Hello,

We fit out packing halls for other firms and install about four lines a year. At the end of each line, forklifts still carry the finished loads to the carts, and we want that traffic gone. Please design an overhead gantry loading system, fed by two conveyor lanes, that takes a load from either lane and sets it on a cart beside them.

A load weighs up to 500 kg, skid included, and stands on our double-deck skid, which is 800 mm long. With its skid it is up to 800 mm wide and 1.2 m tall. The skid has a pocket open at both ends, 410 mm wide and clear from 40 to 90 mm above its underside. Loads are pushed onto the lanes at 930 mm above the floor. The carts' decks are at 600 mm. We need one load every 30 seconds, from the farther lane too, and a queue of six loads in each lane.

The bay is 8 m wide and 12 m long, with ducts at 5.2 m. The slab takes a machine of up to 9 tonnes, besides its loads. Everything must reach the site on trucks with a 2.45 m wide bed. There is 400 V three-phase, with 10.5 kW for the motors, and air at 6 bar. The hall is dry, and the plant will fence the area.

If power or air fails, a raised load must stay up. Should the device that holds it then fail as well, the load may sink 20 mm at most. Fitters must be able to work on the overhead drives from the machine itself, with access to ISO 14122 and walkways 600 mm clear.

A steel fabricator will build it. Their saw takes bars up to 6 m, and their milling machine is far too short for anything that spans the bay.

Regards

The designer's answer:

**What the skid and the cart ask**

A 500 kg load weighs 4.9 kN. It has to rise off a belt at 930 mm, cross the bay and come down on a deck at 600 mm. I put the lanes at 1,840 and 705 mm left of the portal's middle and the cart 2,115 mm right of it. The longest move is then 3,955 mm, within a travel of 4,500 mm.

The trolley is estimated at 490 kg and the lift at 470 kg. With the load, 1,460 kg travels and 970 kg is lifted.

**One walkway, because of the truck**

The trolley runs on two runways with centres 1,090 mm apart. A 600 mm walkway outside each one would make the deck 2 × (620 + 600 + 66) = 2,572 mm deep, which is wider than the truck. So the deck is 2,252 mm deep, and the runways sit 216 mm behind its middle. All the spare depth goes to one front walkway, 656 mm clear between runway and guard rail. The rail feet take 56 mm of that at floor level; a deck of 2,200 mm would leave only 548 mm beside them. The narrow strip behind carries cables.

Each runway is 150 × 300 × 8 mm hollow section. Taken as simply supported between the end joists, it sags FL³/48EI = 7 kN × 5.69³ m³ / (48 × 210 GPa × 78 × 10⁶ mm⁴), about 1.6 mm. I allow span/2,000, or 2.8 mm. Hollow section also suits the slab's limit.

The runways are 5,540 mm long, inside the saw's 6 m. Over the legs they meet splice plates and go on as lower 150 mm tubes, which leaves level crossings at both ends.

**Traverse**

A 2 kW servo motor with a 10:1 planetary reducer turns a 20-tooth, module 4 pinion in a rack. It gives 6.4 N m × 10 × 0.95 / 0.040 m = 1,520 N continuously and 4,560 N at peak. The peak stops 1,460 kg at 3.1 m/s², so 1.25 m/s takes about 250 mm. The last 400 mm at each end is held to 250 mm/s. If that fails, two buffers take 1.4 kJ against ½ × 1,460 × 1.25² = 1.1 kJ. They have 64 mm to do it in, which takes 12 m/s² on average and, if their force rises evenly, 24 m/s² at the peak. By the sum in the next section, that puts 28 kN on each post's lower guide from the load alone, above the wheels' 20 kN. Longer buffers must be worked out, and the blow then tested.

The pinion's guard alone would leave 24 mm of the wall's window open beside it and 26 mm below, enough for a finger. An apron on the wall closes both.

**A lift that cannot swing**

A rope or chain hoist is lighter, but at 3.1 m/s² its load would hang 18° out of plumb. I use two rigid posts, 100 × 100 × 8 mm, guided by eight vee wheels. In braking with the lift up, the load alone puts 1,550 N × 1.57 m / 0.34 m / 2 = 3.6 kN on each post's lower guide. The wheels are rated at 20 kN.

One cross shaft drives a rack on each post, so the posts stay level. Standing torque is 970 × 9.81 × 0.052 = 495 N m. The 4 kW gearmotor gives 655 N m, and its spring brake holds 55 × 26 = 1,430 N m.

A brake alone leaves the gearbox as a single point of failure, so a wheel with twelve slots sits on the shaft too. Springs push two pins at it, a slot and a half apart, so one always finds a slot. The wheel can then turn 16.8° at most, which is 15 mm of sinking.

**Toes under the load**

Squeezing the load by friction would need 4,905 / (2 × 0.3) = 8.2 kN a side, a cylinder over 130 mm in bore, and it would depend on air. Instead, each of two facing arms puts a toe 400 mm wide into the pocket. The load rests on the toes, and the pocket walls hold it sideways. Tapered noses find the pocket.

A 63 mm cylinder moves each arm and pulls with 1.68 kN. Both pistons are home when the arms are shut, so the load cannot drift between them. At pick-up, toe and pad lie 50 to 80 mm above the belt, 10 mm clear of the pocket above and below.

The toe's load acts 115 mm from the arm's centre, a moment of 2,450 N × 0.115 m = 282 N m. A single plate, 210 × 16 mm, would lean about 19 mm at the tip. The same steel split into a 10 mm web and a 6 mm back, 60 mm apart, leans under half a millimetre. The arms are S355 and leave 1,350 mm above the pads for the load, up to the flange's screw heads.

**Lanes that queue**

Each lane has two 3,745 mm sections, each holding four loads, and a 2,800 mm pick-up conveyor under the portal. The belts run on rollers. Four loads ask about 2,000 kg × 9.81 × 0.05 = 1.0 kN, and the 0.75 kW gearmotor pulls 105 N m / 0.043 m = 2.4 kN. Chains link the five drums of a section, so one motor serves it. Two sprung pins stop the load midway between the arms.

**Made by sawing, laser cutting and welding**

Four machines a year pay for no dies or moulds. Frames are sawn S235 tube, and plates are laser-cut and drilled. The trolley's floor, walls and wings are S355, as are the arms. Most cut edges within reach of hands or cables get a 0.5 mm chamfer or are tumbled.

No mill takes the runways, so the rail and rack seats are flat bars, welded on and then ground. Dowels do the work of a milled shoulder. Racks and pinions are C45 with hardened teeth. Guide rails, gearmotors, bearings, cylinders and belts are bought.

The two hoops that a climber hauls on are 38 × 5 mm in S355. A pull of 1 kN at 1,188 mm bends one leg to 313 MPa; a 2.5 mm wall would reach 511 MPa.

**Cables and air**

Everything plugs in at the rear left leg. Lines climb a riser, follow a trough behind the rear runway and reach the trolley in an energy chain. A second chain hangs between a mast and the front post, and its lines run down inside that post. Check valves hold the arms when air fails.

**Putting it up and looking after it**

The legs are levelled on studs, which thread locker then holds. They are anchored and tied, the deck frame is bolted on, and the guard rails and ladder go up. Guide rails and racks follow, then the trolley. The lift frame rises into its guide wheels from below, and the lift shaft is lowered beside the racks. Arms and lanes come last. Drums and idlers lift out of open slots, and laced belts change with the side rails in place. The ladder gate has a guard lock that opens only when the drives have no torque.

**Check against the brief**

- **Load and heights:** the heights are met for a load 1.2 m tall. The 500 kg rest on the sums above and are to be load-tested. The 600 mm cart deck leaves 85 mm of lift travel.
- **Rate:** met by calculation. The farthest cycle takes about 22 s: 9 s of traverse, 8.6 s of lift and 4 s of grip. It is to be timed.
- **Queue:** met, with eight loads a lane.
- **Space:** met, at 6.99 m wide (7.51 m with the longer deck), 10.9 m long and 4.67 m high.
- **Slab:** to be weighed; the estimate is 7 t.
- **Trucks:** met. The widest unit is a side frame at 2.44 m; as that leaves only 8 mm, it rides on edge.
- **Supply:** not yet shown. The ratings add up to just 2 + 4 + 6 × 0.75 = 10.5 kW, but they are shaft powers, and losses come on top. Which motors may run at full load together is to be worked out.
- **Holding:** partly missed. The slots limit sinking to 15 mm once the pins are in, but the jolt on pins and key is to be tested. Lock and gearbox have a key each, as a shared one could free both. A brake that fails before the pins are in is not covered. The gearmotor needs two spring brakes, each able to hold the load alone; until the pins are in, the gearbox still holds by its strength alone. The brakes' size is to be worked out: 49 mm are free behind the motor, and the trolley can grow there by 2,250 − 2,115 = 135 mm of unused travel, less what the longer buffers take.
- **Access:** partly missed. The walkway has its 600 mm, even between runway and rail feet. Its headroom under the ducts is 5,200 − 3,115 = 2,085 mm where the standard asks for 2,100, so the columns must be at least 15 mm shorter. The end crossings are 549 mm wide, and 394 mm behind the end stops. The deck must be 600 − 394 + 56 for feet = 262 mm longer at each end (7.51 m in all). Only the legs' outer columns move out with it, so that the runways stay within the saw's 6 m; the base plates, ladder stays and gate that go with them are to be worked out. One knee rail would leave 635 mm open above it where the standard allows 500, so a second one halves that to (635 − 32) / 2 = 302 mm. A middle bar does the same for the gate's 538 mm and leaves (538 − 25) / 2 = 257 mm. The gangway between the runways has two open slots, 138 mm wide, for the lift posts. Covers must close them for fitters, and a switch bar the drives until all are stowed; where they are stowed is to be worked out.

Other weak spots:

- A far-lane load crosses the near pick-up place only 375 mm above the belt, so that place must be empty. The two light sensors at its stop would miss a load that reaches up to 458 mm into the open arms' path, so a third stands ahead of it. The trolley crosses only when all three are clear and that belt is stopped.
- The lanes' power cables lie on the floor, and their trunking is only stuck on. The trunking needs screws, and the cables need a steel floor cover; its course past the lanes' feet, and its openings where lines turn off, are to be worked out.
- Idler axles are fitted by hand between the side rails; their end play must be set on the drawings.
- The rail clamps rely on 0.5 mm of squeeze, which the tubes' tolerance can use up. Their spacers must be cut to suit the tubes as delivered.

The two brakes, the longer buffers, the longer and lower deck, the trunking's screws, the slots' covers with their switch and the floor cover are not yet in the model that follows. Release waits for all of them.

design.py (build123d, millimetres) builds the pieces and their assembly, and ends with product, the parts list, where each made piece names the folder of its shop programs. Its other words: bodies: what moves as one, the first standing still; joins: how the copies of a body hold; joints: a tree, each at 0 in the pose drawn; couples: gears, screws, belts and cables; cables: drawn only; order: each copy with the way it comes from, and how far; show: about six seconds of the product at work; stands: false if it is held, hung or bolted down; mounted: what a wall, door or bench holds; carries: the load of its use; yearly: how many are made in a year; spec: the ratings, loads, sizes and flows of such a product; drives: what moves each axis; tools: tool points with their payload. Part 1 of 5:

FILE: design.py
"""Overhead gantry loading system: a railed portal with trolley, rack lift and two gripper arms, over two belt lanes."""

import math
from contextlib import contextmanager

from build123d import *


def grid(dx, dy, x=0, y=0):
    """The corners of a rectangle about x, y; a pair if one side is 0."""
    return sorted({(x + i * dx / 2, y + j * dy / 2) for i in BOTH for j in BOTH})


def row(pitch, count, middle=0):
    return [middle + pitch * (k - (count - 1) / 2) for k in range(count)]


def polar(radius, degrees):
    return radius * math.cos(math.radians(degrees)), radius * math.sin(math.radians(degrees))


X, Y, Z = Vector(1, 0, 0), Vector(0, 1, 0), Vector(0, 0, 1)
BOTH = (-1, 1)
ON_BASE = (Align.CENTER, Align.CENTER, Align.MIN)
LEAD_IN = 1
EDGE_BREAK = 0.5  # by 45 degrees, on the cut edges that hands and cables meet

# Standard fasteners, by thread
CLEAR = {4: 4.5, 5: 5.5, 6: 6.6, 8: 9, 10: 11, 12: 13.5, 16: 17.5, 20: 22}  # ISO 273 medium
PITCH = {4: 0.7, 5: 0.8, 6: 1, 8: 1.25, 10: 1.5, 12: 1.75, 14: 2, 16: 2, 20: 2.5}  # ISO 261 coarse
CAP_HEAD = {4: (7, 3), 5: (8.5, 4), 6: (10, 5), 8: (13, 6), 10: (16, 8), 12: (18, 10), 16: (24, 14)}  # ISO 4762 head and key
HEXAGON = {8: (13, 5.3, 6.8), 10: (16, 6.4, 8.4), 12: (18, 7.5, 10.8), 14: (21, 8.8, 12.8), 16: (24, 10, 14.8), 20: (30, 12.5, 18)}  # ISO 4017, 4032: flats, head, nut
WASHER = {10: (10.5, 20, 2), 16: (17, 30, 3), 20: (21, 37, 3)}  # ISO 7089
SUNK_HEAD, SUNK_KEY = 2.24, {6: 4, 10: 6, 12: 8}  # ISO 10642: head over thread, and key
KEYS = {25: (8, 7, 4, 3.3), 40: (12, 8, 5, 3.3), 50: (14, 9, 5.5, 3.8)}  # DIN 6885 by shaft: width, height, depth in shaft and in hub

# Portal
WIDTH, DEPTH, HEADROOM = 6800, 2252, 2960
TUBE = 150
COLUMN, BEAM = (TUBE, TUBE, 6), (TUBE, TUBE, 8)  # walls
RUNWAY = (TUBE, 300, 8)
DECK = HEADROOM + TUBE
COLUMN_PITCH = 480
LEG_W = COLUMN_PITCH + TUBE
LEG_X, LEG_Y = (WIDTH - LEG_W) / 2, (DEPTH - TUBE) / 2
SPAN = WIDTH - 2 * LEG_W  # beams are spliced over the legs, as the saw takes 6 m
BASE_PLATE, GUSSET = (800, 340, 25), (85, 160, 10)
STUDS, STUD_D, STUD_L = [(x, y) for x in row(355, 3) for y in row(250, 2)], 20, 180
ANCHOR_HOLE, ANCHORS = 26, grid(280, 250)  # for M20 floor anchors, set on site
CAP_PLATE, DECK_PAD = (LEG_W, 250, 15), (LEG_W, 250, 20)
CAP_BOLTS = [(x, 80) for x in row(80, 4)]
COLUMN_L = HEADROOM - DECK_PAD[2] - CAP_PLATE[2] - BASE_PLATE[2]
COLUMN_Z = BASE_PLATE[2] + COLUMN_L / 2
TIE_Z = 1655
TIE_PLATE, TIE_FLANGE, TIE_INSET = (COLUMN_PITCH - TUBE, TUBE, 10), (310, TUBE, 20), 15
TIE_BOLTS = grid(250, 0)
UPPER_TIE_L = DEPTH - 2 * (TIE_INSET + TIE_PLATE[2] + TIE_FLANGE[2])
BEAM_CAP = (TUBE - 4, TUBE - 4, 5)
TRACK_Y = 216  # runways and trolley lie behind the portal's middle, with the walkway in front and the cable way behind them
RUNWAY_Y = 545
RUNWAY_IN, RUNWAY_TOP = RUNWAY_Y - TUBE / 2, HEADROOM + RUNWAY[1]
SPLICE_PLATE = (*RUNWAY[:2], 15)  # beyond it a runway goes on at the deck's level, as a crossing
RUNWAY_END_L = COLUMN_PITCH - SPLICE_PLATE[2]
JOIST_L, SHORT_JOIST_L = [LEG_Y - s * TRACK_Y - RUNWAY_Y - TUBE for s in BOTH]
JOISTS, PLATE_L, PLATE_LAP = row(1100, 4), 2180, 25  # the plates lap the edge beams, whose tops widen them
WALKWAY = (PLATE_L, JOIST_L + PLATE_LAP, 5)  # to ISO 14122-2 between runway and guard rail
CABLE_WAY, END_DECK = (PLATE_L, SHORT_JOIST_L + PLATE_LAP, 4), (320, 2 * RUNWAY_Y + TUBE, WALKWAY[2])
GANGWAY_W, GANGWAY_T, GANGWAY_PLATES = 424, 3, 3  # the service way between the runways, with a slot on each side for a lift post
STRINGER, STRINGERS, STRINGER_TOP, LEDGE = (40, 80, 3), row(360, 2), 3045, (120, 5)
TOE_H, TOE_T = 100, 5
TOE_X, TOE_Y = WIDTH / 2 - 2 * BEAM[2], DEPTH / 2 - 2 * BEAM[2]
FRONT_TOE_L = 6000

# Guard rails
RAIL_D, RAIL_WALL, RAIL_BEND = 38, 2.5, 76
HANDHOLD_WALL = 5  # the two hoops that a climber hauls on
INFILL_D, INFILL_WALL, COPE = 32, 2, 7
RAIL_INSET, RAIL_TOP, KNEE_Z = 47, 4310, 3640
UPPER_KNEE_Z = (KNEE_Z + RAIL_TOP + (INFILL_D - RAIL_D) / 2) / 2  # it halves the opening under the top rail
RAIL_X, RAIL_Y = WIDTH / 2 - RAIL_INSET, DEPTH / 2 - RAIL_INSET
RAIL_FOOT, RAIL_FOOT_BOLTS, RAIL_FOOT_SHIFT = (110, 100, 12), grid(80, 70), 25
RAIL_BASE = DECK + RAIL_FOOT[2]
RAIL_H = RAIL_TOP - RAIL_BASE
PANEL_GAP, LONG_PANEL, SIDE_PANEL, LADDER_PANEL = 120, 1590, 1300, 870
CORNER_START, WING_Y = LONG_PANEL + 1.5 * PANEL_GAP, SIDE_PANEL / 2 + PANEL_GAP
CORNER_PANEL, WING = RAIL_X - CORNER_START, RAIL_Y - WING_Y
RAIL_LEGS = [s * x for s in BOTH for x in (PANEL_GAP / 2, CORNER_START - PANEL_GAP, CORNER_START)]
RAIL_CLAMP, RAIL_CLAMP_Z = (180, 80, 5), 4180
CLAMP_SPACER = (20, 4, RAIL_D - 0.5)  # shorter than the rails are thick, so that the plates squeeze

# Ladder
LADDER_Y, LADDER_H = -DEPTH / 2 - 200, 4320
STILE, RUNG_L, RUNG_D = (70, 40, 3), 450, 25
STILE_X = (RUNG_L + STILE[0]) / 2
RUNGS = [260 + 300 * k for k in range(10)]
LADDER_FOOT, LADDER_PAD, LADDER_STAY = (700, 100, 10), (130, 60, 10), (40, 40, 3)
LADDER_STAYS, LADDER_PAD_BOLTS = row(2000, 2), 90
LADDER_STAY_L = -LADDER_Y - DEPTH / 2 - STILE[1] / 2 - LADDER_PAD[2]
CAGE_BAR, CAGE_R, CAGE_REACH, CAGE_BEND = (50, 5), 345, 300, 12
CAGE_HOOPS = row(510, 4, 3540)
CAGE_STRAP = (CAGE_HOOPS[-1] - CAGE_HOOPS[0] + CAGE_BAR[0], 40, 5)
SIGN, SIGN_X, SIGN_Z = (190, 460, 2, 30), -325, 1300
LADDER_STEP = (RUNG_L, 260, 6)  # level with the deck, and across the gap to it
GATE = dict(hinge=58, reach=620, bars=(KNEE_Z, 4210), strip=(12, 27), strike=668)  # measured from the post that carries it
GATE_BOLTS, GATE_LOCK, GATE_LOCK_PAD, GATE_LOCK_Z = (3750, 4100), (130, 40, 35), (180, 80, 6), 3925

TROLLEY_X, TRAVEL = 2115, 4500
GUIDE_35 = dict(length=5520, w=34, h=29, waist=25, pitch=80, hole=9, head=14, sink=12, top=48, gap=7.5, wide=100, body=68, flange=18, long=112, steel=80, holes=(62, 82), tap=10)
GUIDE_25 = dict(length=540, w=23, h=22, waist=16.6, pitch=60, hole=7, head=11, sink=9, top=36, gap=5.5, wide=70, body=47, flange=14, long=84, steel=58, holes=(45, 57), tap=8)
GUIDE_PLAY = 0.05
SKIM = 0.5  # seats are set level, welded, and ground by this; the mill is too short for them, so dowels stand for a shoulder
RAIL_SEAT, RAIL_DOWEL, RAIL_DOWEL_PITCH, RAIL_DOWEL_RISE = (SPAN, 60, 20 - SKIM), (8, 16), 400, 5
RAIL_Z = RUNWAY_TOP + RAIL_SEAT[2]
WING_Z = RAIL_Z + GUIDE_35["top"] - SKIM
BLOCKS = row(740, 2)
MODULE, PINION_TEETH, RACK_TEETH, PRESSURE_ANGLE, BACKLASH = 4, 20, 78, 20, 0.2
PINION_R, PINION_W, PINION_HUB = MODULE * PINION_TEETH / 2, 44, (66, 22)
RACK_L, RACK_W, RACK_X, RACK_Z, RACKS = RACK_TEETH * math.pi * MODULE, 40, -310, 3180, 5
RACK_HOLES, RACK_HOLE_Z, RACK_DOWELS, RACK_DOWEL = row(RACK_L / 8, 8), 14, row(RACK_L / 2, 2), (8, 50)
RACK_SEAT = (4910, 30, 15 - SKIM)
RACK_Y = RUNWAY_IN - RACK_SEAT[2] - RACK_W / 2
PINION_X, PINION_Z = -390, RACK_Z + RACK_W - MODULE + PINION_R
REDUCER = dict(flange=140, thick=15, pilot=130, circle=165, d=124, length=140, shaft=40, reach=110)
REDUCER_PLATE, REDUCER_SLOTS, REDUCER_WINDOW, MESH_SETTING = (210, 170, 12), grid(176, 90), (146, 150), 4  # it slides up and down by the last
SERVO = dict(flange=130, thick=12, pilot=110, circle=145, length=240, shaft=22, reach=50, plugs=(120, 215), plug=(26, 30))
PINION_COVER, PINION_TRAY = (99, 103, 3), (93, 36, 3)
PINION_APRON = (160, 154, 3)  # it closes what the guard leaves open of the wall's window
PINION_BOX = (86, 120)  # out from the wall, and down from the wing
CLAMP_HUB, CLAMP_SCREW = 50, (-5, 16.5, 30 - REDUCER["length"])
END_STOP, STOP_RIB, STOP_RIBS, BUFFER, BUFFER_Z = (200, 180, 20), (50, 160, 10), 130, (80, 80, 35), 3230
BUFFERS, BUFFER_GAP, OVERRUN = row(660, 2), 20, 10  # past each end of a range the limit switch trips first, and then the buffers are met
SWITCH, SWITCH_NUT, SWITCH_GAP = (18, 80), (24, 4), 4  # M18 x 1 inductive switch
SWITCH_X, SWITCH_CAM = -400, (60, 20, 50)
TRAVERSE_CAMS = [(-TRAVEL / 2 - OVERRUN - SWITCH_CAM[0] / 2, 3110), (TRAVEL / 2 + OVERRUN + SWITCH_CAM[0] / 2, 3150), (TROLLEY_X, 3190)]
SLOW_ZONE, SLOW_CAM, SLOW_Z = 400, (480, *SWITCH_CAM[1:]), 3230  # 250 mm/s is safely watched so far from each end; from full speed the trolley stops in 250

TROLLEY_L, TROLLEY_IN, WALL_T = 1040, 360, 15
TROLLEY_OUT, WALL_L = TROLLEY_IN + WALL_T, TROLLEY_L - 2 * WALL_T
FLOOR_Z, WALL_TOP, EAR_TOP, END_TOP = 3075, 3360, 3505, 3400
EAR = (300, 170)  # half its length at foot and top
WING_PLATE = (WALL_L, 235, 20)
WING_MID = TROLLEY_OUT + WING_PLATE[1] / 2
STOP_X = TRAVEL / 2 + TROLLEY_L / 2 + BUFFER_GAP + BUFFER[1]
WELL_L = 2 * (STOP_X - 2 * BEAM[2])  # between the cross beams, which leave the buffers 64 of their 80
POST_WINDOW = (190, 140, -15, 282)

STROKE = 800
POST, POST_Y, POST_TOP = (100, 100, 8), 270, 4580
LIFT_TOP, LIFT_TUBE, LIFT_L, LIFT_X = 2910, (80, 60, 5), 1660, 215
LIFT_Z, POST_L = LIFT_TOP - LIFT_TUBE[1] / 2, POST_TOP - LIFT_TOP
POST_Z = LIFT_TOP + POST_L / 2
POST_FOOT, POST_CAP, POST_BOLTS, CABLE_HOLE = (220, 140, 20), (100, 100, 20), grid(170, 90), 24
CROSS_PLATE = (2 * LIFT_X - LIFT_TUBE[0], 160, 25)
CROSS_Z = LIFT_TOP - POST_FOOT[2] - CROSS_PLATE[2]
EYE = (63, 35, 14, 27)  # DIN 580 M16
LIFT_TEETH, LIFT_RACK_Y, LIFT_SEAT = 26, 254, (980, 30, 20 - SKIM)
LIFT_R, LIFT_RACK_X, LIFT_SEAT_X = MODULE * LIFT_TEETH / 2, -56, -(POST[0] + LIFT_SEAT[1]) / 2
HUB_D, LIFT_HUB, LOCK_HUB, LOCK_HUB_Y = 80, 18, 47, -102
PILLOW = dict(h=57.2, length=206, w=60, bolts=159, hole=20, foot=21, d=114, body=38, rim=62.5, ring=(-19, 32.6), grub=25)  # UCP210
PILLOW_Y, PEDESTAL, PEDESTAL_PAD = 180, (60, 100, 6), (220, 70, 20)
PILLOW_Z = FLOOR_Z + PEDESTAL[1] + PEDESTAL_PAD[2]
SHAFT_D, SHAFT_L, SHAFT_X, SHAFT_Z, SHAFT_FIT = 50, 556, LIFT_RACK_X - RACK_W + MODULE - LIFT_R, PILLOW_Z + PILLOW["h"], 0.02
LIFT_RACK_Z = SHAFT_Z + 32 * math.pi * MODULE
ENCODER, STANDOFF = dict(d=58, length=45, shaft=12, stub=22, plug=25, tether=105, leaf=0.8), (10, 35)
ENCODER_Y = TROLLEY_IN - STANDOFF[1]
SHAFT_STEPS = [(SHAFT_D - 1.5 * SHAFT_FIT, SHAFT_L), (ENCODER["shaft"] - SHAFT_FIT, ENCODER["stub"])]
GEARBOX = dict(xs=(-95, 130), w=200, zs=(-130, 100), hollow=70, circle=130, motor=196, length=470, drop=17, terminal=(280, 400, 135))
TORQUE_ARM, TORQUE_PIN, TORQUE_LUG = (170, 90, 60, 10), (270, -120), (80, 90, 20)
LOCK_WHEEL, LOCK_R, LOCK_SLOTS, LOCK_SLOT, LOCK_Y = (340, 15), 145, 12, (22, 16), -110
LOCK_DX, LOCK_DZ = polar(LOCK_R, 270 / LOCK_SLOTS)  # the pins are a slot and a half apart, so one of them always goes in
LOCK_BLOCK, LOCK_GAP, LOCK_BOLTS, LOCK_PIN = (50, 265, 80), 5, 50, (20, 68, 12)
SHAFT_KEYS = [(0, 140), (-129, 56), *[(s * (LIFT_RACK_Y - LIFT_HUB / 2), 56) for s in BOTH]]  # gearbox, lock hub and pinions have a key each
PIN_CYLINDER = dict(w=47, length=69, screws=32.5, rod=12, out=7, stroke=25)  # ISO 21287, 32 x 25
VEE_RAIL, VEE_BASE, VEE_Z = (1360, 120, 12), (60, 4.5), 3720
VEE_SEAT = (VEE_RAIL[0], VEE_BASE[0], 8 - SKIM)
VEE_HOLES, VEE_DOWELS = row(170, 8), row(1020, 2)
VEE_WHEEL = dict(d=95, root=80, w=36, gap=4, axle=30, shank=22, stud=38)
VEE_WHEELS = grid(VEE_RAIL[1] + VEE_WHEEL["root"], 340, 0, 3300)
ROD_D, ROD_WALL, ROD_Y, ROD_TOP = 32, 4, 315, 4560
ROD_BUFFER, ROD_COLLAR, COLLAR_BORE, COLLAR_PIN = (80, 40, 40), (70, 40), ROD_D + 0.4, (12, 60)
COLLAR_Z = FLOOR_Z + ROD_BUFFER[2] + STROKE + BUFFER_GAP
TOP_BUFFERS, BUFFER_PAD, BUFFER_PAD_L = [(s * LIFT_X, s * POST_WINDOW[3]) for s in BOTH], (70, 50, 5), 100
HANGER, HANGER_X = (140, 90, 8), 296
LIFT_SWITCHES = [COLLAR_Z + OVERRUN, COLLAR_Z + ROD_COLLAR[1] + OVERRUN]  # home and upper limit: the front collar passes them
HANGER_Z = sum(LIFT_SWITCHES) / 2
MAST, MAST_X, MAST_Y, MAST_HOLE, MAST_HOLES = (1200, 110, 3, 40), 345, -200, 55, row(150, 5, 100)
LOOP_END, LOOP_PLATE, LOOP_Y = (40, 44, 28), (90, 80, 8), -248  # the energy chain hangs in a loop between mast and front post
LOOP_FIXED_Z, LOOP_MOVING_Z, LOOP_BOTTOM, POST_HOLE_Z = 4220, 4450, 3900, 4530

# Gripper
LOAD_L, TIP_CLEAR = 800, 30  # the load stands on a double-deck skid, whose open ends take the toes
ARM_Y, GRIP = 620, 200  # stroke
GRIP_SEAT, GRIP_RAIL_Y = (GUIDE_25["length"], 50, 12 - SKIM), 555
GRIP_RAIL_Z = LIFT_TOP - LIFT_TUBE[1] - GRIP_SEAT[2]
SLIDE_PLATE, SLIDE_BLOCKS, ARM_FLANGE = (520, 300, 20), grid(2 * LIFT_X, 230), (520, 160, 20)
LAND = 2  # milled off a slide under its carriages
SLIDE_TOP = GRIP_RAIL_Z - GUIDE_25["top"] + LAND
ARM_TOP = SLIDE_TOP - SLIDE_PLATE[2] - ARM_FLANGE[2]
ARM_BOLTS, ARM_DOWELS, DOWEL = [(x, y) for x in row(150, 3) for y in row(120, 2)], [(-75, -60), (75, 60)], (12, 40)
ARM_L, ARM_HEAD, ARM_STEM, ARM_SHOULDER, ARM_SLOPE, ARM_BLEND = 1420, 520, 210, 60, 26, 100
ARM_WEB, ARM_BACK, ARM_STRIP, ARM_INSET = 10, 6, (60, 5), 9
ARM_HOLE, ARM_HOLES, HAND_HOLE = 50, row(150, 7, -680), (180, 100, -90)
TOE_PLATE, TOE_BOLTS = (220, 240, 15), grid(130, 120, 0, 30)
TOE, TOE_PAD, TOE_NOSE = (400, 110, 20), (390, 100, 10), (30, 55)  # its nose centres the skid's 410 pocket, whose walls then hold the load sideways
SHUT = ARM_Y - ARM_STRIP[0] / 2 - ARM_WEB - TOE_PLATE[2] - LOAD_L / 2  # here both pistons are home, so the load can't drift between them
CYLINDER = dict(w=75, length=321, cap=40.5, screws=56.5, collar=(45, 27), rod=20, out=72, stud=32, bore=63)  # ISO 15552, 63 x 200, rod 35 longer
CYLINDER_X, CYLINDER_Z, CYLINDER_PLATE = 120, LIFT_TOP - 85, (90, 110, 12)
CYLINDER_Y = POST_Y - CROSS_PLATE[1] / 2 - CYLINDER_PLATE[2]
ROD_JOINT, ROD_LUG = (36, 70, 35), (50, 42, 15)
ROD_END_Y = CYLINDER_Y + CYLINDER["out"] + SHUT
DUCT, DUCT_SCREWS = (1300, 80, 40), row(500, 3)
DUCT_SLOT = (10, CLEAR[5])  # slots along its floor take up the scatter of the screws' pitch, and the PVC's growth when warm

SERVICE_PLATE, SERVICE_INSET, SERVICE_Z = (COLUMN_PITCH - TUBE, 440, 6), 55, 1320
CONNECTOR, STOP_BOX, AIR_UNIT, BUS_BOX, VALVE = (120, 60, 70), (72, 72, 60), (60, 150, 60), (130, 50, 30), (110, 50, 40)
DUMP_VALVE, SAFETY_BOX_Y, STOP_PAD, STOP_Z = (70, 60, 60), 85, (120, 80, 8), 1300
LUG = 16  # the fixing lugs at both ends of these devices
GLANDS, GLAND, SOCKETS, SOCKET, FITTINGS, FITTING = row(36, 3), (26, 20), row(18, 7), (14, 10), row(28, 4), (14, 14)
PORT_ROWS = row(24, 2)
SERVICES = [("Connector", CONNECTOR, 80, 150, X), ("Connector", CONNECTOR, -80, 150, X), ("Connector", CONNECTOR, 80, -140, -X),
            ("Stop button", STOP_BOX, 80, 10, X), ("Air unit", AIR_UNIT, -80, -90, X), ("Dump valve", DUMP_VALVE, -80, 15, X)]
GROMMET = (32, 2, 6, 20)  # rim, its height, neck length, bore
CABLE_CLAMP, CABLE_CLAMP_X = (64, 20, 62), 100
PORTAL_EARTH, TROLLEY_EARTH = (0, -60), (200, 150)  # M6 earth screws, on spots kept free of paint
RISER, RISER_L, RISER_TOP = (120, 40, 3), 1460, 3220
TROUGH, TROUGH_X, TROUGH_Y = (2500, 160, 3, 40), -100, 705
CARRIER_END, CARRIER_SCREWS = (60, 124, 40), grid(0, 112)
TOW_ARM, TOW_X = (100, 270, 6), -180
TROLLEY_BUS, TROLLEY_VALVE, LIFT_DEVICES = (-410, -220), (-410, -100), row(170, 2)

# Conveyor lanes
LANES, LANE_START, LANE_W, BELT_TOP = {-1: -1840, 1: -705}, -9624, 1020, 930  # each lane's outer side, and its middle
ZONE, ZONES, SECTIONS = 749, 5, 2  # a zone is 59 pitches of its chain, less the slack
SECTION_L, PICKUP_L, OVERHANG = ZONE * ZONES, 2800, 90  # the pick-up conveyor's length
SEAMS = row(ZONE, ZONES - 1, SECTION_L / 2)
LANE_POST, LANE_POST_Z, FRAME_TOP, NUT_PLATE = (80, 80, 8), 60, 385, (80, 80, 15)
LOWER_TUBE, UPPER_TUBE, STRUT, STRUT_PITCH = (50, 80, 3), (50, 100, 4), (50, 50, 3), 940
CROSS_TUBE_L = LANE_W - 2 * LANE_POST[0]
JOINT_PLATE, JOINT_HOLES = (80, 100, 6), grid(50, 70)
TRUNKING, TRUNKING_X, SLOTTED_DUCT, SLOTTED_DUCT_X, SLOTTED_DUCT_Y = (2800, 60, 40), 415, (520, 25, 80), 110, 130
LEVELLER = (60, 15, 90)  # base, its height, height in all
FLOOR_BRACKET, BRACKET_SLOTS, BRACKET_BOLT_Z = (270, 80, 6, 75), (170, 36, 165), 200
BRACKET_ANCHOR = (-FLOOR_BRACKET[0] / 2, 0, 50)
PROFILE, PROFILE_SLOT = 45, (10, 20, 4, 11)  # mouth, width inside, lip, depth
UPRIGHT_TOP, UPRIGHT_BOLT_Z, CLEAT = 800, 770, (30, 50, 10)
PICKUP_UPRIGHTS, SHEAR_PLATE, SHEAR_BOLTS = row(1230, 2, PICKUP_L / 2), (200, UPRIGHT_TOP - FRAME_TOP, 12), row(140, 2)
SIDE_IN, SIDE_T, SIDE_Z, SIDE_TOP, SIDE_GAP = 450, 10, 730, 933, 4
SIDE_OUT = SIDE_IN + SIDE_T
END_PLATE, END_PLATE_LEGS, END_PLATE_BOLTS = (1010, SIDE_Z - FRAME_TOP, 3), (80, 30), row(LANE_W - LANE_POST[0], 2)
END_BAND = (END_PLATE[0] - 4 * END_PLATE[2], 35, 3)
BELT_W, BELT_T, DRUM_D, DRUM_WALL, DRUM_L, DRUM_INSET = 870, 3, 80, 4, 830, 65
BELT_GUIDE, BELT_PLAY = (10, 6), 1  # a K10 strip under each edge runs beside the rollers' ends, and tracks the belt
DRUM_Z = BELT_TOP - BELT_T - DRUM_D / 2
JOURNAL_D, JOURNAL_PLUG, JOURNAL_RIM, JOURNAL_COLLAR, JOURNAL_FILLET = 25, 30, 6, 32, 1
FLANGE_UNIT = dict(length=130, w=68, bolts=99, hole=16, foot=13, hub=27, rim=34, ring=(1.7, 35.8), middle=16)  # UCFL205
FLANGE_TILT = -25  # so that it ends within its zone
FLANGE_BOLTS = [polar(s * FLANGE_UNIT["bolts"] / 2, FLANGE_TILT) for s in BOTH]
AXLE_D, AXLE_L, AXLE_FLATS, TAKE_UP_LUG = 20, 970, 16, (30, 30, 12)
TAKE_UP, LONG_TAKE_UP = (12, 60), (25, 80)  # an idler's travel each way, and its bolt
ROLLER_D, ROLLER_AXLE = 60, 15  # on rollers four loads ask 1000 N of belt pull, of the gearmotor's 2400
ROLLER_PITCH = 220  # three rollers or more lie under a skid, with 1.7 kN each at most
ROLLER_Z = BELT_TOP - BELT_T - ROLLER_D / 2
PICKUP_DRUM = PICKUP_L - 118
STOP_BAR, STOP_BAR_Z, STOP_BAR_SCREWS, STOP_PINS = (2 * SIDE_IN, 50, 70), 888, row(36, 2), row(440, 2)
STOP_BAR_Y = TRACK_Y + (LOAD_L + LOCK_PIN[0]) / 2 - LANE_START - SECTIONS * SECTION_L  # the pins stop the load square, midway between the arms
NIP_PLATE, NIP_PLATE_Y, NIP_SCREWS = (2 * SIDE_IN - 4, 88, 5, 30), PICKUP_L - 45, row(380, 3)  # it ends 3 from the belt, and is folded up as the fixed stop
END_CUSHION = (BELT_W, 20, 10)
ZONE_CHAIN = dict(pitch=12.7, roller=8.51, inner=7.75, plate=11.8, wide=14.5)  # ISO 606 08B-1
TWIN_TEETH, TWIN_T, TWIN_ROWS, TWIN_HUB = 18, 7.2, (506, 528), (50, 497, 537)
TWIN_R = ZONE_CHAIN["pitch"] / 2 / math.sin(math.pi / TWIN_TEETH)
TWIN_KEY = (sum(TWIN_ROWS) / 2, 36)
RIDER, RIDER_BACK, RIDER_DROP = (40, 80), 450, 90  # set down on a zone chain's slack strand, it takes out 20
RIDER_Z = DRUM_Z - TWIN_R + (ZONE_CHAIN["plate"] + RIDER[0]) / 2
MOTOR_SPAN, MOTOR_SLANT = 30 * ZONE_CHAIN["pitch"], 50
MOTOR_BACK, MOTOR_Z = polar(MOTOR_SPAN, MOTOR_SLANT)[1], DRUM_Z - polar(MOTOR_SPAN, MOTOR_SLANT)[0]
MOTOR_SLOT, LANE_EARTH = 23, (MOTOR_BACK + 150, 750)
LANE_MOTOR = dict(box=(150, 150), d=160, length=420, circle=100, pilot=80, inverter=(190, 360, 150))
MOTOR_PLATE, MOTOR_PLATE_Z, MOTOR_PLATE_BOLTS = (290, 300, 10), 645, row(100, 2)  # it is the drop guard's back
GUARD_OUT, GUARD_H, GUARD_T, GUARD_GAP, GUARD_SCREW = 565, 205, 2, 2, 180
GUARD_Z = SIDE_TOP + GUARD_T - GUARD_H / 2
DROP_GUARD, DROP_BACK = (MOTOR_PLATE[0], 235, GUARD_T, GUARD_OUT - SIDE_OUT - MOTOR_PLATE[2] - GUARD_GAP), 255
PICKUP_GUARD_L, PICKUP_GUARD_Y = 700, PICKUP_DRUM - DROP_BACK
PICKUP_EYES = row(620, 2, PICKUP_GUARD_Y)  # one slows the belt, one sees the load at the pins
CROSSING_EYE = 1640  # a third, just ahead of the open arms' path, sees a load that reaches into it
EYE_CASE, EYE_SCREWS = (46, 16, 14), row(30, 2)
CORD_X, CORD_Z, CORD_EYE, CORD_SWITCH = 575, 690, (26, 14, 20), (130, 60, 60)  # the emergency pull cord
END_COVER, END_COVER_Y, END_COVER_Z, COVER_WINDOW = (2 * SIDE_IN, 105, 5, 50), -5, 785, (160, 55, -250)
GAUGE, MANIFOLD, MANIFOLD_X = (80, 28, 20), (130, 30, 20), 250
VALVE_PLATE, VALVE_PLATE_AT = (230, 180, 8), (-120, 500)
CROSS_BAR_Y, END_STOPS, STOP_FRAME, STOP_WINDOW, STOP_FRAME_Z = 25, (-65, 260), (140, 165, 8), (100, 85, 20), 825
STOP_FRAME_SCREWS = row(90, 2)
CABLE_POST, CABLE_POST_L, SHELF, SHELF_Z = (90, 90, 3), 470, (175, 110, 10), 300

POWER, FEEDBACK, CONTROL, BUS, LEAD = (12, "black rubber"), (8, "green plastic"), (8, "grey plastic"), (8, "#5b3f8c plastic"), (5, "black rubber")
EARTH, CORD, LOOP_SIDE = (5, "#7fae2e plastic"), (3, "#8c2a22 plastic"), (12, "black plastic")
AIR, AIR_8, AIR_6, CARRIER_SIDE = (10, "#2f74c8 plastic"), (8, "#2f74c8 plastic"), (6, "#2f74c8 plastic"), (22, "black plastic")
BEND_RATIO, TRUNK, LOOP_X = 3.2, row(14, 7), 415
FLOOR_WAYS = row(30, 5, LANE_START + SECTIONS * SECTION_L + PICKUP_L + 20)  # the lines cross the floor behind the lanes' last feet
COIL_R, COIL_AT, COIL_PITCH = 115, (-235, 300), 11


# ---------------------------------------------------------------- features that many pieces share


def at(x=0, y=0, z=0, up=Z, along=None):
    """A place whose own z points along up, and whose own x points along along."""
    return Location(Plane((x, y, z), x_dir=along or (Y if abs(up.X) > 0.9 else X), z_dir=up))


def block(xs, ys, zs, mode=Mode.ADD):
    with Locations((sum(xs) / 2, sum(ys) / 2, sum(zs) / 2)):
        Box(abs(xs[1] - xs[0]), abs(ys[1] - ys[0]), abs(zs[1] - zs[0]), mode=mode)


def boss(d, length, spots=((0, 0, 0),), way=Z, mode=Mode.ADD):
    """Cylinders that start at the spots and run along way."""
    with Locations(*[at(*spot, up=way) for spot in spots]):
        Cylinder(d / 2, length, align=ON_BASE, mode=mode)


def bore(d, depth, spots=((0, 0, 0),), way=Z):
    boss(d, depth, spots, way, Mode.SUBTRACT)


def countersunk(d, depth, spots, way=-Z):
    """Clearance holes for countersunk screws that go in along way."""
    with Locations(*[at(*spot, up=-way) for spot in spots]):
        CounterSinkHole(CLEAR[d] / 2, SUNK_HEAD * d / 2, depth, 90)


def hexagon(flats, z=0):
    with BuildSketch(Plane.XY.offset(z)) as outline:
        RegularPolygon(flats / 2, 6, major_radius=False)
    return outline.sketch


def keyed_bore(d, zs):
    """A hub's bore along z, with its keyway toward +x."""
    width, _, _, depth = KEYS[d]
    bore(d, zs[1] - zs[0], [(0, 0, zs[0])])
    block((0, d / 2 + depth), (-width / 2, width / 2), zs, Mode.SUBTRACT)


def key_seat(d, z, length):
    """A shaft's key seat on its +x side."""
    width, _, depth, _ = KEYS[d]
    with BuildSketch(Plane((d / 2 - depth, 0, z), x_dir=Z, z_dir=X)) as seat:
        SlotOverall(length, width)
    extrude(seat.sketch, depth, mode=Mode.SUBTRACT)


def stepped(steps, z=0):
    """Half the section of a shaft along z, from its steps (diameter, length), with a lead-in at both ends."""
    corners = []
    for d, length in steps:
        corners += [(d / 2, z), (d / 2, z + length)]
        z += length
    (r0, z0), (r1, z1) = corners[0], corners[-1]
    return [(0, z0), (r0 - LEAD_IN, z0), (r0, z0 + LEAD_IN), *corners[1:-1], (r1, z1 - LEAD_IN), (r1 - LEAD_IN, z1), (0, z1)]


def turned(corners, mode=Mode.ADD):
    with BuildSketch(Plane.XZ) as half:
        Polygon(*corners, align=None)
    revolve(half.sketch.faces(), Axis.Z, mode=mode)


def hollow_section(width, height, wall):
    """EN 10219 hollow section across x."""
    with BuildSketch(Plane.YZ) as section:
        RectangleRounded(width, height, 2 * wall)
        RectangleRounded(width - 2 * wall, height - 2 * wall, wall, mode=Mode.SUBTRACT)
    return section.sketch


def box_tube(section, length, *holes):
    """A hollow section along x; holes are (diameter, spots) in its top wall."""
    with BuildPart() as tube:
        extrude(hollow_section(*section), length / 2, both=True)
        for d, spots in holes:
            bore(d, section[2], [(x, y, section[1] / 2) for x, y in spots], -Z)
    return tube.part


def plate(size, *holes, edge_break=0):
    """A rectangular plate or flat bar on z = 0; holes are (diameter, spots)."""
    length, width, thick = size
    with BuildPart() as flat:
        with BuildSketch():
            Rectangle(length, width)
            for d, spots in holes:
                with Locations(*spots):
                    Circle(d / 2, mode=Mode.SUBTRACT)
        extrude(amount=thick)
        break_edges(flat, thick, edge_break, left=lambda edge: edge.geom_type == GeomType.CIRCLE)
    return flat.part


def rib(size):
    """A triangular rib with blunt tips, its square corner at the origin."""
    foot, height, thick = size
    with BuildPart() as flat:
        with BuildSketch():
            Polygon((0, 0), (foot, 0), (foot, 1.5 * thick), (1.5 * thick, height), (0, height), align=None)
        extrude(amount=thick)
    return flat.part


def flange(start, out, up, width, height, thick, taper=0):
    """A leg folded square at the edge through start, inner radius one thickness; taper shortens one of its ends."""
    plane = Plane(start, x_dir=out, z_dir=out.cross(up))
    with BuildSketch(plane) as bend:
        with Locations((0, 2 * thick)):
            Circle(2 * thick)
            Circle(thick, mode=Mode.SUBTRACT)
        Rectangle(2 * thick, 2 * thick, align=Align.MIN, mode=Mode.INTERSECT)
    extrude(bend.sketch, width / 2, both=True)
    with BuildSketch(Plane(Vector(start) + out * thick, x_dir=up, z_dir=out)) as leg:
        Polygon((2 * thick, -width / 2), (height + min(taper, 0), -width / 2), (height - max(taper, 0), width / 2), (2 * thick, width / 2), align=None)
    extrude(leg.sketch, thick, dir=out)


def tray(length, width, thick, legs):
    """A sheet on z = 0, length x width outside, with legs (side, height, taper) folded up at its edges."""
    inset = lambda side: 2 * thick * any(leg[0] == side for leg in legs)
    xs, ys = (inset(-X) - length / 2, length / 2 - inset(X)), (inset(-Y) - width / 2, width / 2 - inset(Y))
    block(xs, ys, (0, thick))
    for side, height, *taper in legs:
        if side.X:
            flange((xs[side.X > 0], sum(ys) / 2, 0), side, Z, ys[1] - ys[0], height, thick, *taper)
        else:
            flange((sum(xs) / 2, ys[side.Y > 0], 0), side, Z, xs[1] - xs[0], height, thick, *taper)


def break_edges(sheet, thick, size, left=lambda edge: False):
    """Chamfers both sides of each cut in a sheet, but for the edges that are left square; a size of 0 gives it as it comes off the laser."""
    if size:
        across = lambda edge: abs(edge.length - thick) < 0.01
        cuts = sheet.faces().filter_by(lambda face: any(across(edge) for edge in face.edges()))
        chamfer([edge for edge in cuts.edges() if not across(edge) and not left(edge)], size)


def break_tray_edges(sheet, length, width, thick, ends, size):
    """The same for a tray whose legs meet in corners at these ends; there the outer edges are chamfered down to the bends."""
    if size:
        in_corner = lambda edge: abs(edge.center().Y) > width / 2 - 3 * thick and any(edge.center().dot(end) > length / 2 - 3 * thick for end in ends)
        outside = lambda edge: min(length / 2 - abs(edge.center().X), width / 2 - abs(edge.center().Y)) < thick / 2
        uprights = sheet.edges().filter_by(Axis.Z).filter_by(in_corner).filter_by(outside)
        break_edges(sheet, thick, size, left=in_corner)
        for edge in uprights:
            with BuildSketch(Plane((edge.center().X, edge.center().Y, 2 * thick))) as bevel:
                RegularPolygon(size, 4)
            extrude(bevel.sketch, edge.length + size, mode=Mode.SUBTRACT)


# ---------------------------------------------------------------- standard fasteners


def make_cap_screw(d, length):
    head, key = CAP_HEAD[d]
    with BuildPart() as screw:
        boss(head, d)
        boss(d, length, way=-Z)
        extrude(hexagon(key, d / 2), d, mode=Mode.SUBTRACT)
    return screw.part


def make_countersunk_screw(d, length):
    head = SUNK_HEAD * d / 2
    with BuildPart() as screw:
        turned([(0, -length), (d / 2, -length), (d / 2, d / 2 - head), (head, 0), (0, 0)])
        extrude(hexagon(SUNK_KEY[d], -d / 3), d, mode=Mode.SUBTRACT)
    return screw.part


def make_bolt(d, length):
    flats, head, _ = HEXAGON[d]
    with BuildPart() as bolt:
        extrude(hexagon(flats), head)
        boss(d, length, way=-Z)
    return bolt.part


def make_set_screw(d, length):
    with BuildPart() as screw:
        boss(d, length, way=-Z)
        extrude(hexagon(d / 2, -d / 2), d, mode=Mode.SUBTRACT)
    return screw.part


def make_nut(d):
    flats, _, height = HEXAGON[d]
    with BuildPart() as nut:
        extrude(hexagon(flats), height)
        bore(d, height)
    return nut.part


def make_washer(d):
    hole, outside, thick = WASHER[d]
    with BuildPart() as washer:
        boss(outside, thick)
        bore(hole, thick)
    return washer.part


def make_key(shaft, length):
    width, height, _, _ = KEYS[shaft]
    with BuildPart() as key:
        with BuildSketch():
            SlotOverall(length, width)
        extrude(amount=height)
    return key.part


# ---------------------------------------------------------------- portal


def make_base_plate(edge_break=EDGE_BREAK):
    return plate(BASE_PLATE, (ANCHOR_HOLE, ANCHORS), (STUD_D, STUDS), edge_break=edge_break)


def make_levelling_stud():
    with BuildPart() as stud:
        boss(STUD_D, STUD_L, way=-Z)
    return stud.part


def make_gusset():
    return rib(GUSSET)


def make_column():
    return box_tube(COLUMN, COLUMN_L)


def make_ladder_column():
    return box_tube(BEAM, COLUMN_L, (8, [(x, STILE_X - COLUMN_PITCH / 2) for stay in LADDER_STAYS for x in row(LADDER_PAD_BOLTS, 2, stay)]))


def make_leg_tie():
    return box_tube(COLUMN, COLUMN_PITCH - TUBE)


def make_side_tie():
    return box_tube(COLUMN, DEPTH - 2 * TUBE)


def make_upper_tie():
    return box_tube(COLUMN, UPPER_TIE_L)


def make_tie_plate():
    return plate(TIE_PLATE, (CLEAR[16], TIE_BOLTS))


def make_tie_flange():
    return plate(TIE_FLANGE, (16, TIE_BOLTS))


def make_cap_plate(edge_break=EDGE_BREAK):
    return plate(CAP_PLATE, (CLEAR[20], CAP_BOLTS), edge_break=edge_break)


def make_deck_pad(edge_break=EDGE_BREAK):
    return plate(DECK_PAD, (20, CAP_BOLTS), edge_break=edge_break)


def foot_holes(legs):
    return 10, [(leg + x, LEG_Y - RAIL_Y + RAIL_FOOT_SHIFT + y) for leg in legs for x, y in RAIL_FOOT_BOLTS]


def make_front_beam():
    return box_tube(BEAM, SPAN, foot_holes([*RAIL_LEGS, -CORNER_START - LADDER_PANEL]))


def make_rear_beam():
    return box_tube(BEAM, SPAN, foot_holes(RAIL_LEGS))


def make_end_beam():
    return box_tube(BEAM, DEPTH - 2 * TUBE, foot_holes([*row(SIDE_PANEL, 2), *row(2 * WING_Y, 2)]))


def make_corner_beam():
    return box_tube(BEAM, LEG_W - BEAM_CAP[2])


def tube_cap(size, corner):
    with BuildPart() as cap:
        with BuildSketch():
            RectangleRounded(*size[:2], corner)
        extrude(amount=size[2])
    return cap.part


def make_beam_cap():
    return tube_cap(BEAM_CAP, 2 * BEAM[2] - 2)


def make_runway_beam():
    return box_tube(RUNWAY, SPAN)


def make_splice_plate():
    return tube_cap(SPLICE_PLATE, 2 * RUNWAY[2])


def make_runway_end():
    return box_tube(BEAM, RUNWAY_END_L)


def make_cross_beam():
    return box_tube(BEAM, 2 * RUNWAY_IN)


def make_joist():
    return box_tube(BEAM, JOIST_L)


def make_short_joist():
    return box_tube(BEAM, SHORT_JOIST_L)


def make_walkway_plate(edge_break=EDGE_BREAK):
    return plate(WALKWAY, edge_break=edge_break)


def make_cable_way_plate():
    return plate(CABLE_WAY)


def make_end_deck_plate(edge_break=EDGE_BREAK):
    return plate(END_DECK, edge_break=edge_break)


def make_stringer():
    return box_tube(STRINGER, WELL_L)


def make_gangway_plate(edge_break=EDGE_BREAK):
    return plate((WELL_L // GANGWAY_PLATES, GANGWAY_W, GANGWAY_T), edge_break=edge_break)


def make_ledge():
    return plate((WELL_L, *LEDGE))


def make_front_toe_board():
    return plate((FRONT_TOE_L, TOE_H, TOE_T))


def make_rear_toe_board():
    return plate((TOE_X - TOE_T, TOE_H, TOE_T))


def make_end_toe_board():
    return plate((2 * TOE_Y, TOE_H, TOE_T))


# ---------------------------------------------------------------- guard rails and ladder


def round_tube(d, wall, corners, copes=()):
    """A tube bent through the corners; each cope (point, axis) is notched to sit on a rail."""
    corners = [Vector(*c) for c in corners]
    with BuildPart() as tube:
        with BuildLine() as path:
            last = corners[0]
            for a, b, c in zip(corners, corners[1:], corners[2:]):
                coming, going = (b - a).normalized(), (c - b).normalized()
                Line(last, b - coming * RAIL_BEND)
                last = b + going * RAIL_BEND
                TangentArc(b - coming * RAIL_BEND, last, tangent=coming)
            Line(last, corners[-1])
        with BuildSketch(Plane(corners[0], z_dir=corners[1] - corners[0])):
            Circle(d / 2)
            Circle(d / 2 - wall, mode=Mode.SUBTRACT)
        sweep(path=path.wire())
        for spot, axis in copes:
            bore(RAIL_D, 2 * d, [Vector(*spot) - axis * d], axis)
    return tube.part


def hoop_path(length, wing=0):
    """The corners of a panel's frame; a wing turns the corner of the deck."""
    return [(0, 0, 0), (0, 0, RAIL_H), (length, 0, RAIL_H), *([(length, wing, RAIL_H)] if wing else []), (length, wing, 0)]


def infill(between):
    """A straight tube along x, notched for two rails that lie along z."""
    end = RAIL_D / 2 - COPE
    return round_tube(INFILL_D, INFILL_WALL, [(end, 0, 0), (between - end, 0, 0)], [((0, 0, 0), Z), ((between, 0, 0), Z)])


def make_long_hoop():
    return round_tube(RAIL_D, RAIL_WALL, hoop_path(LONG_PANEL))


def make_side_hoop():
    return round_tube(RAIL_D, RAIL_WALL, hoop_path(SIDE_PANEL))


def make_ladder_hoop():
    with BuildPart() as hoop:
        add(round_tube(RAIL_D, HANDHOLD_WALL, hoop_path(LADDER_PANEL)))
        bore(CLEAR[8], RAIL_D, [(LADDER_PANEL + RAIL_D / 2, 0, z - RAIL_BASE) for z in GATE_BOLTS], -X)
    return hoop.part


def make_grab_hoop():
    return round_tube(RAIL_D, HANDHOLD_WALL, grab_path())


def grab_path():
    return [*hoop_path(WING)[:-1], (WING, 0, KNEE_Z - RAIL_BASE - RAIL_D)]


def make_right_corner_hoop():
    return round_tube(RAIL_D, RAIL_WALL, hoop_path(CORNER_PANEL, WING))


def make_left_corner_hoop():
    return round_tube(RAIL_D, RAIL_WALL, hoop_path(CORNER_PANEL, -WING))


def make_long_knee_rail():
    return infill(LONG_PANEL)


def make_side_knee_rail():
    return infill(SIDE_PANEL)


def make_ladder_knee_rail():
    return infill(LADDER_PANEL)


def make_grab_knee_rail():
    return infill(WING)


def corner_knee_path():
    end = RAIL_D / 2 - COPE
    return [(end, 0, 0), (CORNER_PANEL, 0, 0), (CORNER_PANEL, WING - end, 0)]


def make_corner_knee_rail():
    return round_tube(INFILL_D, INFILL_WALL, corner_knee_path(), [((0, 0, 0), Z), ((CORNER_PANEL, WING, 0), Z)])


def make_rail_foot():
    return plate(RAIL_FOOT, (CLEAR[10], RAIL_FOOT_BOLTS))


def make_rail_clamp():
    return plate(RAIL_CLAMP, (CLEAR[10], [(0, 0)]))


def make_clamp_spacer():
    d, wall, length = CLAMP_SPACER
    return round_tube(d, wall, [(0, 0, 0), (length, 0, 0)])


def make_ladder_stile():
    with BuildPart() as stile:
        extrude(hollow_section(*STILE), LADDER_H / 2, both=True)
        chamfer(stile.edges().group_by(Axis.X)[-1], EDGE_BREAK)
    return stile.part


def make_rung():
    with BuildPart() as rung:
        boss(RUNG_D, RUNG_L, [(-RUNG_L / 2, 0, 0)], X)
    return rung.part


def make_ladder_foot():
    return plate(LADDER_FOOT)


def make_ladder_stay():
    return box_tube(LADDER_STAY, LADDER_STAY_L)


def make_ladder_pad():
    return plate(LADDER_PAD, (CLEAR[8], grid(LADDER_PAD_BOLTS, 0)))


def make_ladder_step(edge_break=EDGE_BREAK):
    return plate(LADDER_STEP, edge_break=edge_break)


GATE_STILE = (GATE["bars"][0] - INFILL_D, GATE["bars"][1] + INFILL_D)

def make_gate_bracket():
    (low, high), across, ear = GATE_STILE, row(INFILL_D, 2), 8
    with BuildPart() as bracket:
        block(GATE["strip"], across, (low - ear, high + ear))
        for z, s in zip(GATE_STILE, BOTH):
            block((GATE["strip"][0], GATE["hinge"] + INFILL_D / 2), across, (z + s * 0.1, z + s * ear))
            boss(12, ear + 15, [(GATE["hinge"], 0, z + s * ear)], -s * Z)
        bore(RAIL_D, high + ear)
        bore(8, GATE["strip"][1], [(0, 0, z) for z in GATE_BOLTS], X)
    return bracket.part


def make_gate():
    (low, high), hinge, reach, r = GATE["bars"], GATE["hinge"], GATE["reach"], INFILL_D / 2
    with BuildPart() as gate:
        add(round_tube(INFILL_D, INFILL_WALL, [(hinge, 0, low), (reach, 0, low), (reach, 0, high), (hinge, 0, high)]))
        boss(RUNG_D, reach - hinge, [(hinge, 0, (low + high) / 2)], X)  # the middle bar
        boss(RAIL_D, GATE_STILE[1] - GATE_STILE[0], [(hinge, 0, GATE_STILE[0])])  # it holds the closing spring
        for z, s in zip(GATE_STILE, BOTH):
            bore(12.2, 16, [(hinge, 0, z)], -s * Z)
        block((hinge + r, hinge + r + 6), (-RAIL_D, 0), row(40, 2, GATE_LOCK_Z))  # stops it square when open
        block(row(r, 2, reach), (-r - 6, 3 - r), row(60, 2, GATE_LOCK_Z))
        block((reach, GATE["strike"] + r), (-r - 6, -r), row(60, 2, GATE_LOCK_Z))  # the strike, with the lock's coded target
    return gate.part


def make_gate_lock():
    with BuildPart() as lock:
        device(GATE_LOCK)
    return lock.part


GATE_PAD_SHIFT = 15  # the pad reaches past the lock to the hoop that it is welded on


def make_gate_lock_pad():
    return plate(GATE_LOCK_PAD, (5, lugs(GATE_LOCK, 0, GATE_PAD_SHIFT)))


def make_cage_hoop():
    start = STILE_X + STILE[0] / 2
    with BuildPart() as hoop:
        with BuildLine() as path:
            for s in BOTH:
                Line((s * start, 0), (s * (CAGE_R - CAGE_BEND), 0))
                TangentArc((s * (CAGE_R - CAGE_BEND), 0), (s * CAGE_R, -CAGE_BEND), tangent=(s, 0))
                Line((s * CAGE_R, -CAGE_BEND), (s * CAGE_R, -CAGE_REACH))
            ThreePointArc((CAGE_R, -CAGE_REACH), (0, -CAGE_REACH - CAGE_R), (-CAGE_R, -CAGE_REACH))
        with BuildSketch(Plane.YZ.offset(-start)):
            Rectangle(CAGE_BAR[1], CAGE_BAR[0])
        sweep(path=path.wire())
    return hoop.part


def make_cage_strap():
    return plate(CAGE_STRAP)


def make_sign_plate(edge_break=EDGE_BREAK):
    *size, rim = SIGN
    with BuildPart() as sign:
        tray(*size, [(X, rim), (-X, rim), (Y, rim), (-Y, rim)])
        break_tray_edges(sign, *size, (X, -X), edge_break)
    return sign.part


# ---------------------------------------------------------------- traverse


def rail_holes(guide):
    return row(guide["pitch"], guide["length"] // guide["pitch"])


def rail_section(guide, play=0):
    w, n, h = guide["w"] / 2 + play, guide["waist"] / 2 + play, guide["h"]
    side = [(w, 0), (w, 0.45 * h), (n, 0.58 * h), (n, 0.68 * h), (w, 0.8 * h), (w, h + play)]
    with BuildSketch(Plane.YZ) as section:
        Polygon(*side, *[(-y, z) for y, z in reversed(side)], align=None)
    return section.sketch


def profile_rail(guide):
    with BuildPart() as rail:
        extrude(rail_section(guide), guide["length"] / 2, both=True)
        with Locations(*[(x, 0, guide["h"]) for x in rail_holes(guide)]):
            CounterBoreHole(guide["hole"] / 2, guide["head"] / 2, guide["sink"], guide["h"])
    return rail.part


def rail_block(guide):
    top = guide["top"]
    with BuildPart() as carriage:
        block(row(guide["long"], 2), row(guide["body"], 2), (guide["gap"], top - 2))
        block(row(guide["steel"], 2), row(guide["wide"], 2), (top - guide["flange"], top))
        extrude(rail_section(guide, GUIDE_PLAY), guide["long"], both=True, mode=Mode.SUBTRACT)
        bore(guide["tap"], guide["flange"], [(x, y, top) for x, y in grid(*guide["holes"])], -Z)
    return carriage.part


def make_traverse_rail():
    return profile_rail(GUIDE_35)


def make_traverse_block():
    return rail_block(GUIDE_35)


def rail_dowels(guide):
    """The row of dowels that a master rail is pushed against; its mate is set parallel by running the carriages."""
    return [(x, -(guide["w"] + RAIL_DOWEL[0]) / 2) for x in row(RAIL_DOWEL_PITCH, guide["length"] // RAIL_DOWEL_PITCH + 1)]


def guide_seat(size, guide, tap):
    return plate(size, (tap, [(x, 0) for x in rail_holes(guide)]), (RAIL_DOWEL[0], rail_dowels(guide)))


def dowel_pin(size):
    with BuildPart() as dowel:
        turned(stepped([size]))
    return dowel.part


def make_rail_dowel():
    return dowel_pin(RAIL_DOWEL)


def make_rail_seat():
    return guide_seat(RAIL_SEAT, GUIDE_35, 8)


def under_racks(xs, racks=RACKS, y=0):
    return [(middle + x, y) for middle in row(RACK_L, racks) for x in xs]


def make_rack_seat():
    return plate(RACK_SEAT, (8, under_racks(RACK_HOLES)), (RACK_DOWEL[0], under_racks(RACK_DOWELS)))


def make_rack_dowel():
    return dowel_pin(RACK_DOWEL)


def make_rack():
    slope, half, floor = math.tan(math.radians(PRESSURE_ANGLE)), math.pi * MODULE / 4, RACK_W - 2.25 * MODULE
    root, tip = half + 1.25 * MODULE * slope, half - MODULE * slope
    teeth = [(x + dx, z) for x in row(-math.pi * MODULE, RACK_TEETH) for dx, z in ((root, floor), (tip, RACK_W), (-tip, RACK_W), (-root, floor))]
    with BuildPart() as rack:
        with BuildSketch(Plane.XZ.offset(-RACK_W / 2)):
            Polygon((-RACK_L / 2, 0), (RACK_L / 2, 0), (RACK_L / 2, floor), *teeth, (-RACK_L / 2, floor), align=None)
        extrude(amount=RACK_W)
        for d, xs in ((CLEAR[8], RACK_HOLES), (RACK_DOWEL[0], RACK_DOWELS)):
            bore(d, RACK_W, [(x, -RACK_W / 2, RACK_HOLE_Z) for x in xs], Y)
    return rack.part


def pinion_blank(teeth, hub):
    return stepped([hub, (MODULE * (teeth + 2), PINION_W)], -PINION_W / 2 - hub[1])


def spur_pinion(teeth, hub, shaft):
    pitch, slope = MODULE * teeth / 2, math.tan(math.radians(PRESSURE_ANGLE))
    base, root, tip = pitch * math.cos(math.radians(PRESSURE_ANGLE)), pitch - 1.25 * MODULE, pitch + MODULE + 1
    involute = lambda r: math.degrees(math.tan(math.acos(base / r)) - math.acos(base / r))
    half_gap = lambda r: 90 / teeth + math.degrees(BACKLASH / 2 / pitch) - involute(pitch) + involute(r)
    form = math.hypot(root, 1.25 * MODULE / slope) if teeth > 21 else base  # where the involute starts
    radii = [form + (tip - form) * (k / 6) ** 1.5 for k in range(7)]
    corner = (math.pi / 4 - 1.25 * slope) * MODULE
    foot = [(math.hypot(root, u), math.degrees((corner - u) / pitch + math.atan(u / root))) for u in (0, 3, 6, 10)]  # the fillet that the hob's corner leaves
    with BuildPart() as pinion:
        turned(pinion_blank(teeth, hub))
        with BuildSketch(mode=Mode.PRIVATE) as gap:
            with BuildLine():
                for s in BOTH:
                    Spline(*[polar(r, s * half_gap(r)) for r in radii])
                    Spline(*[polar(r, s * a) for r, a in (*foot, (form, half_gap(form)))])
                Line(polar(root, foot[0][1]), polar(root, -foot[0][1]))
                Line(polar(tip, half_gap(tip)), polar(tip, -half_gap(tip)))
            make_face()
        with BuildSketch():
            with PolarLocations(0, teeth, 180 / teeth):
                add(gap.sketch)
        extrude(amount=PINION_W / 2, both=True, mode=Mode.SUBTRACT)
        keyed_bore(shaft, (-PINION_W, PINION_W))
        bore(8, hub[0], [(0, 0, -(PINION_W + hub[1]) / 2)], -X)
    return pinion.part


def make_pinion():
    return spur_pinion(PINION_TEETH, PINION_HUB, REDUCER["shaft"])


def on_circle(d, count=4, start=45):
    return [polar(d / 2, start + 360 * k / count) for k in range(count)]


def make_reducer_housing():
    r = REDUCER
    with BuildPart() as housing:
        block(row(r["flange"], 2), row(r["flange"], 2), (-r["thick"], 0))
        boss(r["pilot"] - 0.04, 10)
        boss(r["d"], r["length"], way=-Z)
        block(row(SERVO["flange"], 2), row(SERVO["flange"], 2), (-r["length"], 20 - r["length"]))
        chamfer(housing.edges().filter_by(Axis.Z).group_by(Axis.Z)[0], 12)
        bore(10, r["thick"], [(x, y, 0) for x, y in on_circle(r["circle"])], -Z)
        bore(8, 20, [(x, y, -r["length"]) for x, y in on_circle(SERVO["circle"])])
        bore(SERVO["pilot"], 6, [(0, 0, -r["length"])])
        bore(r["shaft"] + 0.1, 2 * r["length"], [(0, 0, -r["length"])])
        bore(CLAMP_HUB + 4, 52, [(0, 0, -r["length"])])
        bore(12, r["d"], [CLAMP_SCREW], -X)  # for the key
        bore(90.1, 60.1, [(0, 0, -14.95)], -Z)  # the planet carrier's room
    return housing.part


REDUCER_Y = TROLLEY_IN - REDUCER_PLATE[2]
PINION_SEAT = RACK_Y - REDUCER_Y - PINION_HUB[1] / 2  # the key's middle, from the reducer's flange


def make_reducer_plate():
    with BuildPart() as mount:
        add(plate(REDUCER_PLATE, (REDUCER["pilot"] + 0.2, [(0, 0)]), (CLEAR[10], on_circle(REDUCER["circle"]))))
        with BuildSketch():
            with Locations(*REDUCER_SLOTS):
                SlotCenterToCenter(2 * MESH_SETTING, CLEAR[10] + 1, rotation=90)
        extrude(amount=REDUCER_PLATE[2], mode=Mode.SUBTRACT)
    return mount.part


def make_jack_lug():
    return make_take_up_lug()


def make_reducer_output():
    with BuildPart() as shaft:
        turned(stepped([(90, 60), (REDUCER["shaft"] - SHAFT_FIT, REDUCER["reach"] + 15)], -75))
        key_seat(REDUCER["shaft"], PINION_SEAT, 56)
    return shaft.part


def make_reducer_input():
    with BuildPart() as hub:
        turned(stepped([(CLAMP_HUB, 40), (REDUCER["shaft"], 14.5)], 10 - REDUCER["length"]))
        bore(SERVO["shaft"], SERVO["reach"] + 2, [(0, 0, -REDUCER["length"])])
        block((-1, 1), (0, CLAMP_HUB), (-REDUCER["length"], 0), Mode.SUBTRACT)
        bore(11, CLAMP_HUB, [CLAMP_SCREW], -X)
        bore(CLEAR[6], -CLAMP_SCREW[0], [CLAMP_SCREW], X)
        bore(6, CLAMP_HUB, [CLAMP_SCREW], X)
    return hub.part


def make_servo_motor():
    s = SERVO
    with BuildPart() as motor:
        block(row(s["flange"], 2), row(s["flange"], 2), (-s["length"], 0))
        chamfer(motor.edges().filter_by(Axis.Z), 40)
        block(row(s["flange"], 2), row(s["flange"], 2), (-s["thick"], 0))
        boss(s["pilot"] - 0.04, 5)
        boss(*s["plug"], [(0, -s["flange"] / 2, -z) for z in s["plugs"]], -Y)  # power with brake, and encoder
        bore(CLEAR[8], s["thick"], [(x, y, 0) for x, y in on_circle(s["circle"])], -Z)
        bore(s["shaft"] + 0.1, 30, [(0, 0, 5)], -Z)
        bore(70.2, 150.1, [(0, 0, -19.95)], -Z)  # the stator's bore
    return motor.part


def make_servo_rotor():
    with BuildPart() as rotor:
        turned(stepped([(70, 150), (SERVO["shaft"], SERVO["reach"] + 20)], -170))
    return rotor.part


def make_pinion_guard():
    (out, down), over_rack, beside_rack = PINION_BOX, PINION_COVER[1], PINION_TRAY[1]
    with BuildPart() as side:
        with BuildSketch():
            Polygon((0, 0), (0, -down), (beside_rack, -down), (beside_rack, -over_rack), (out, -over_rack), (out, 0), align=None)
        extrude(amount=PINION_COVER[2])
    return side.part


def make_pinion_cover():
    return plate(PINION_COVER)


def make_pinion_tray():
    return plate(PINION_TRAY)


def make_pinion_apron():
    """It fits round the guard; its own y points down."""
    top = -PINION_APRON[1] / 2
    with BuildPart() as apron:
        add(plate(PINION_APRON))
        block(row(PINION_COVER[0] + 1, 2), (top, top + PINION_BOX[1]), (0, PINION_APRON[2]), Mode.SUBTRACT)
    return apron.part


def make_end_stop():
    return plate(END_STOP, (12, [(0, BUFFER_Z - DECK - END_STOP[1] / 2)]))


def make_stop_rib():
    return rib(STOP_RIB)
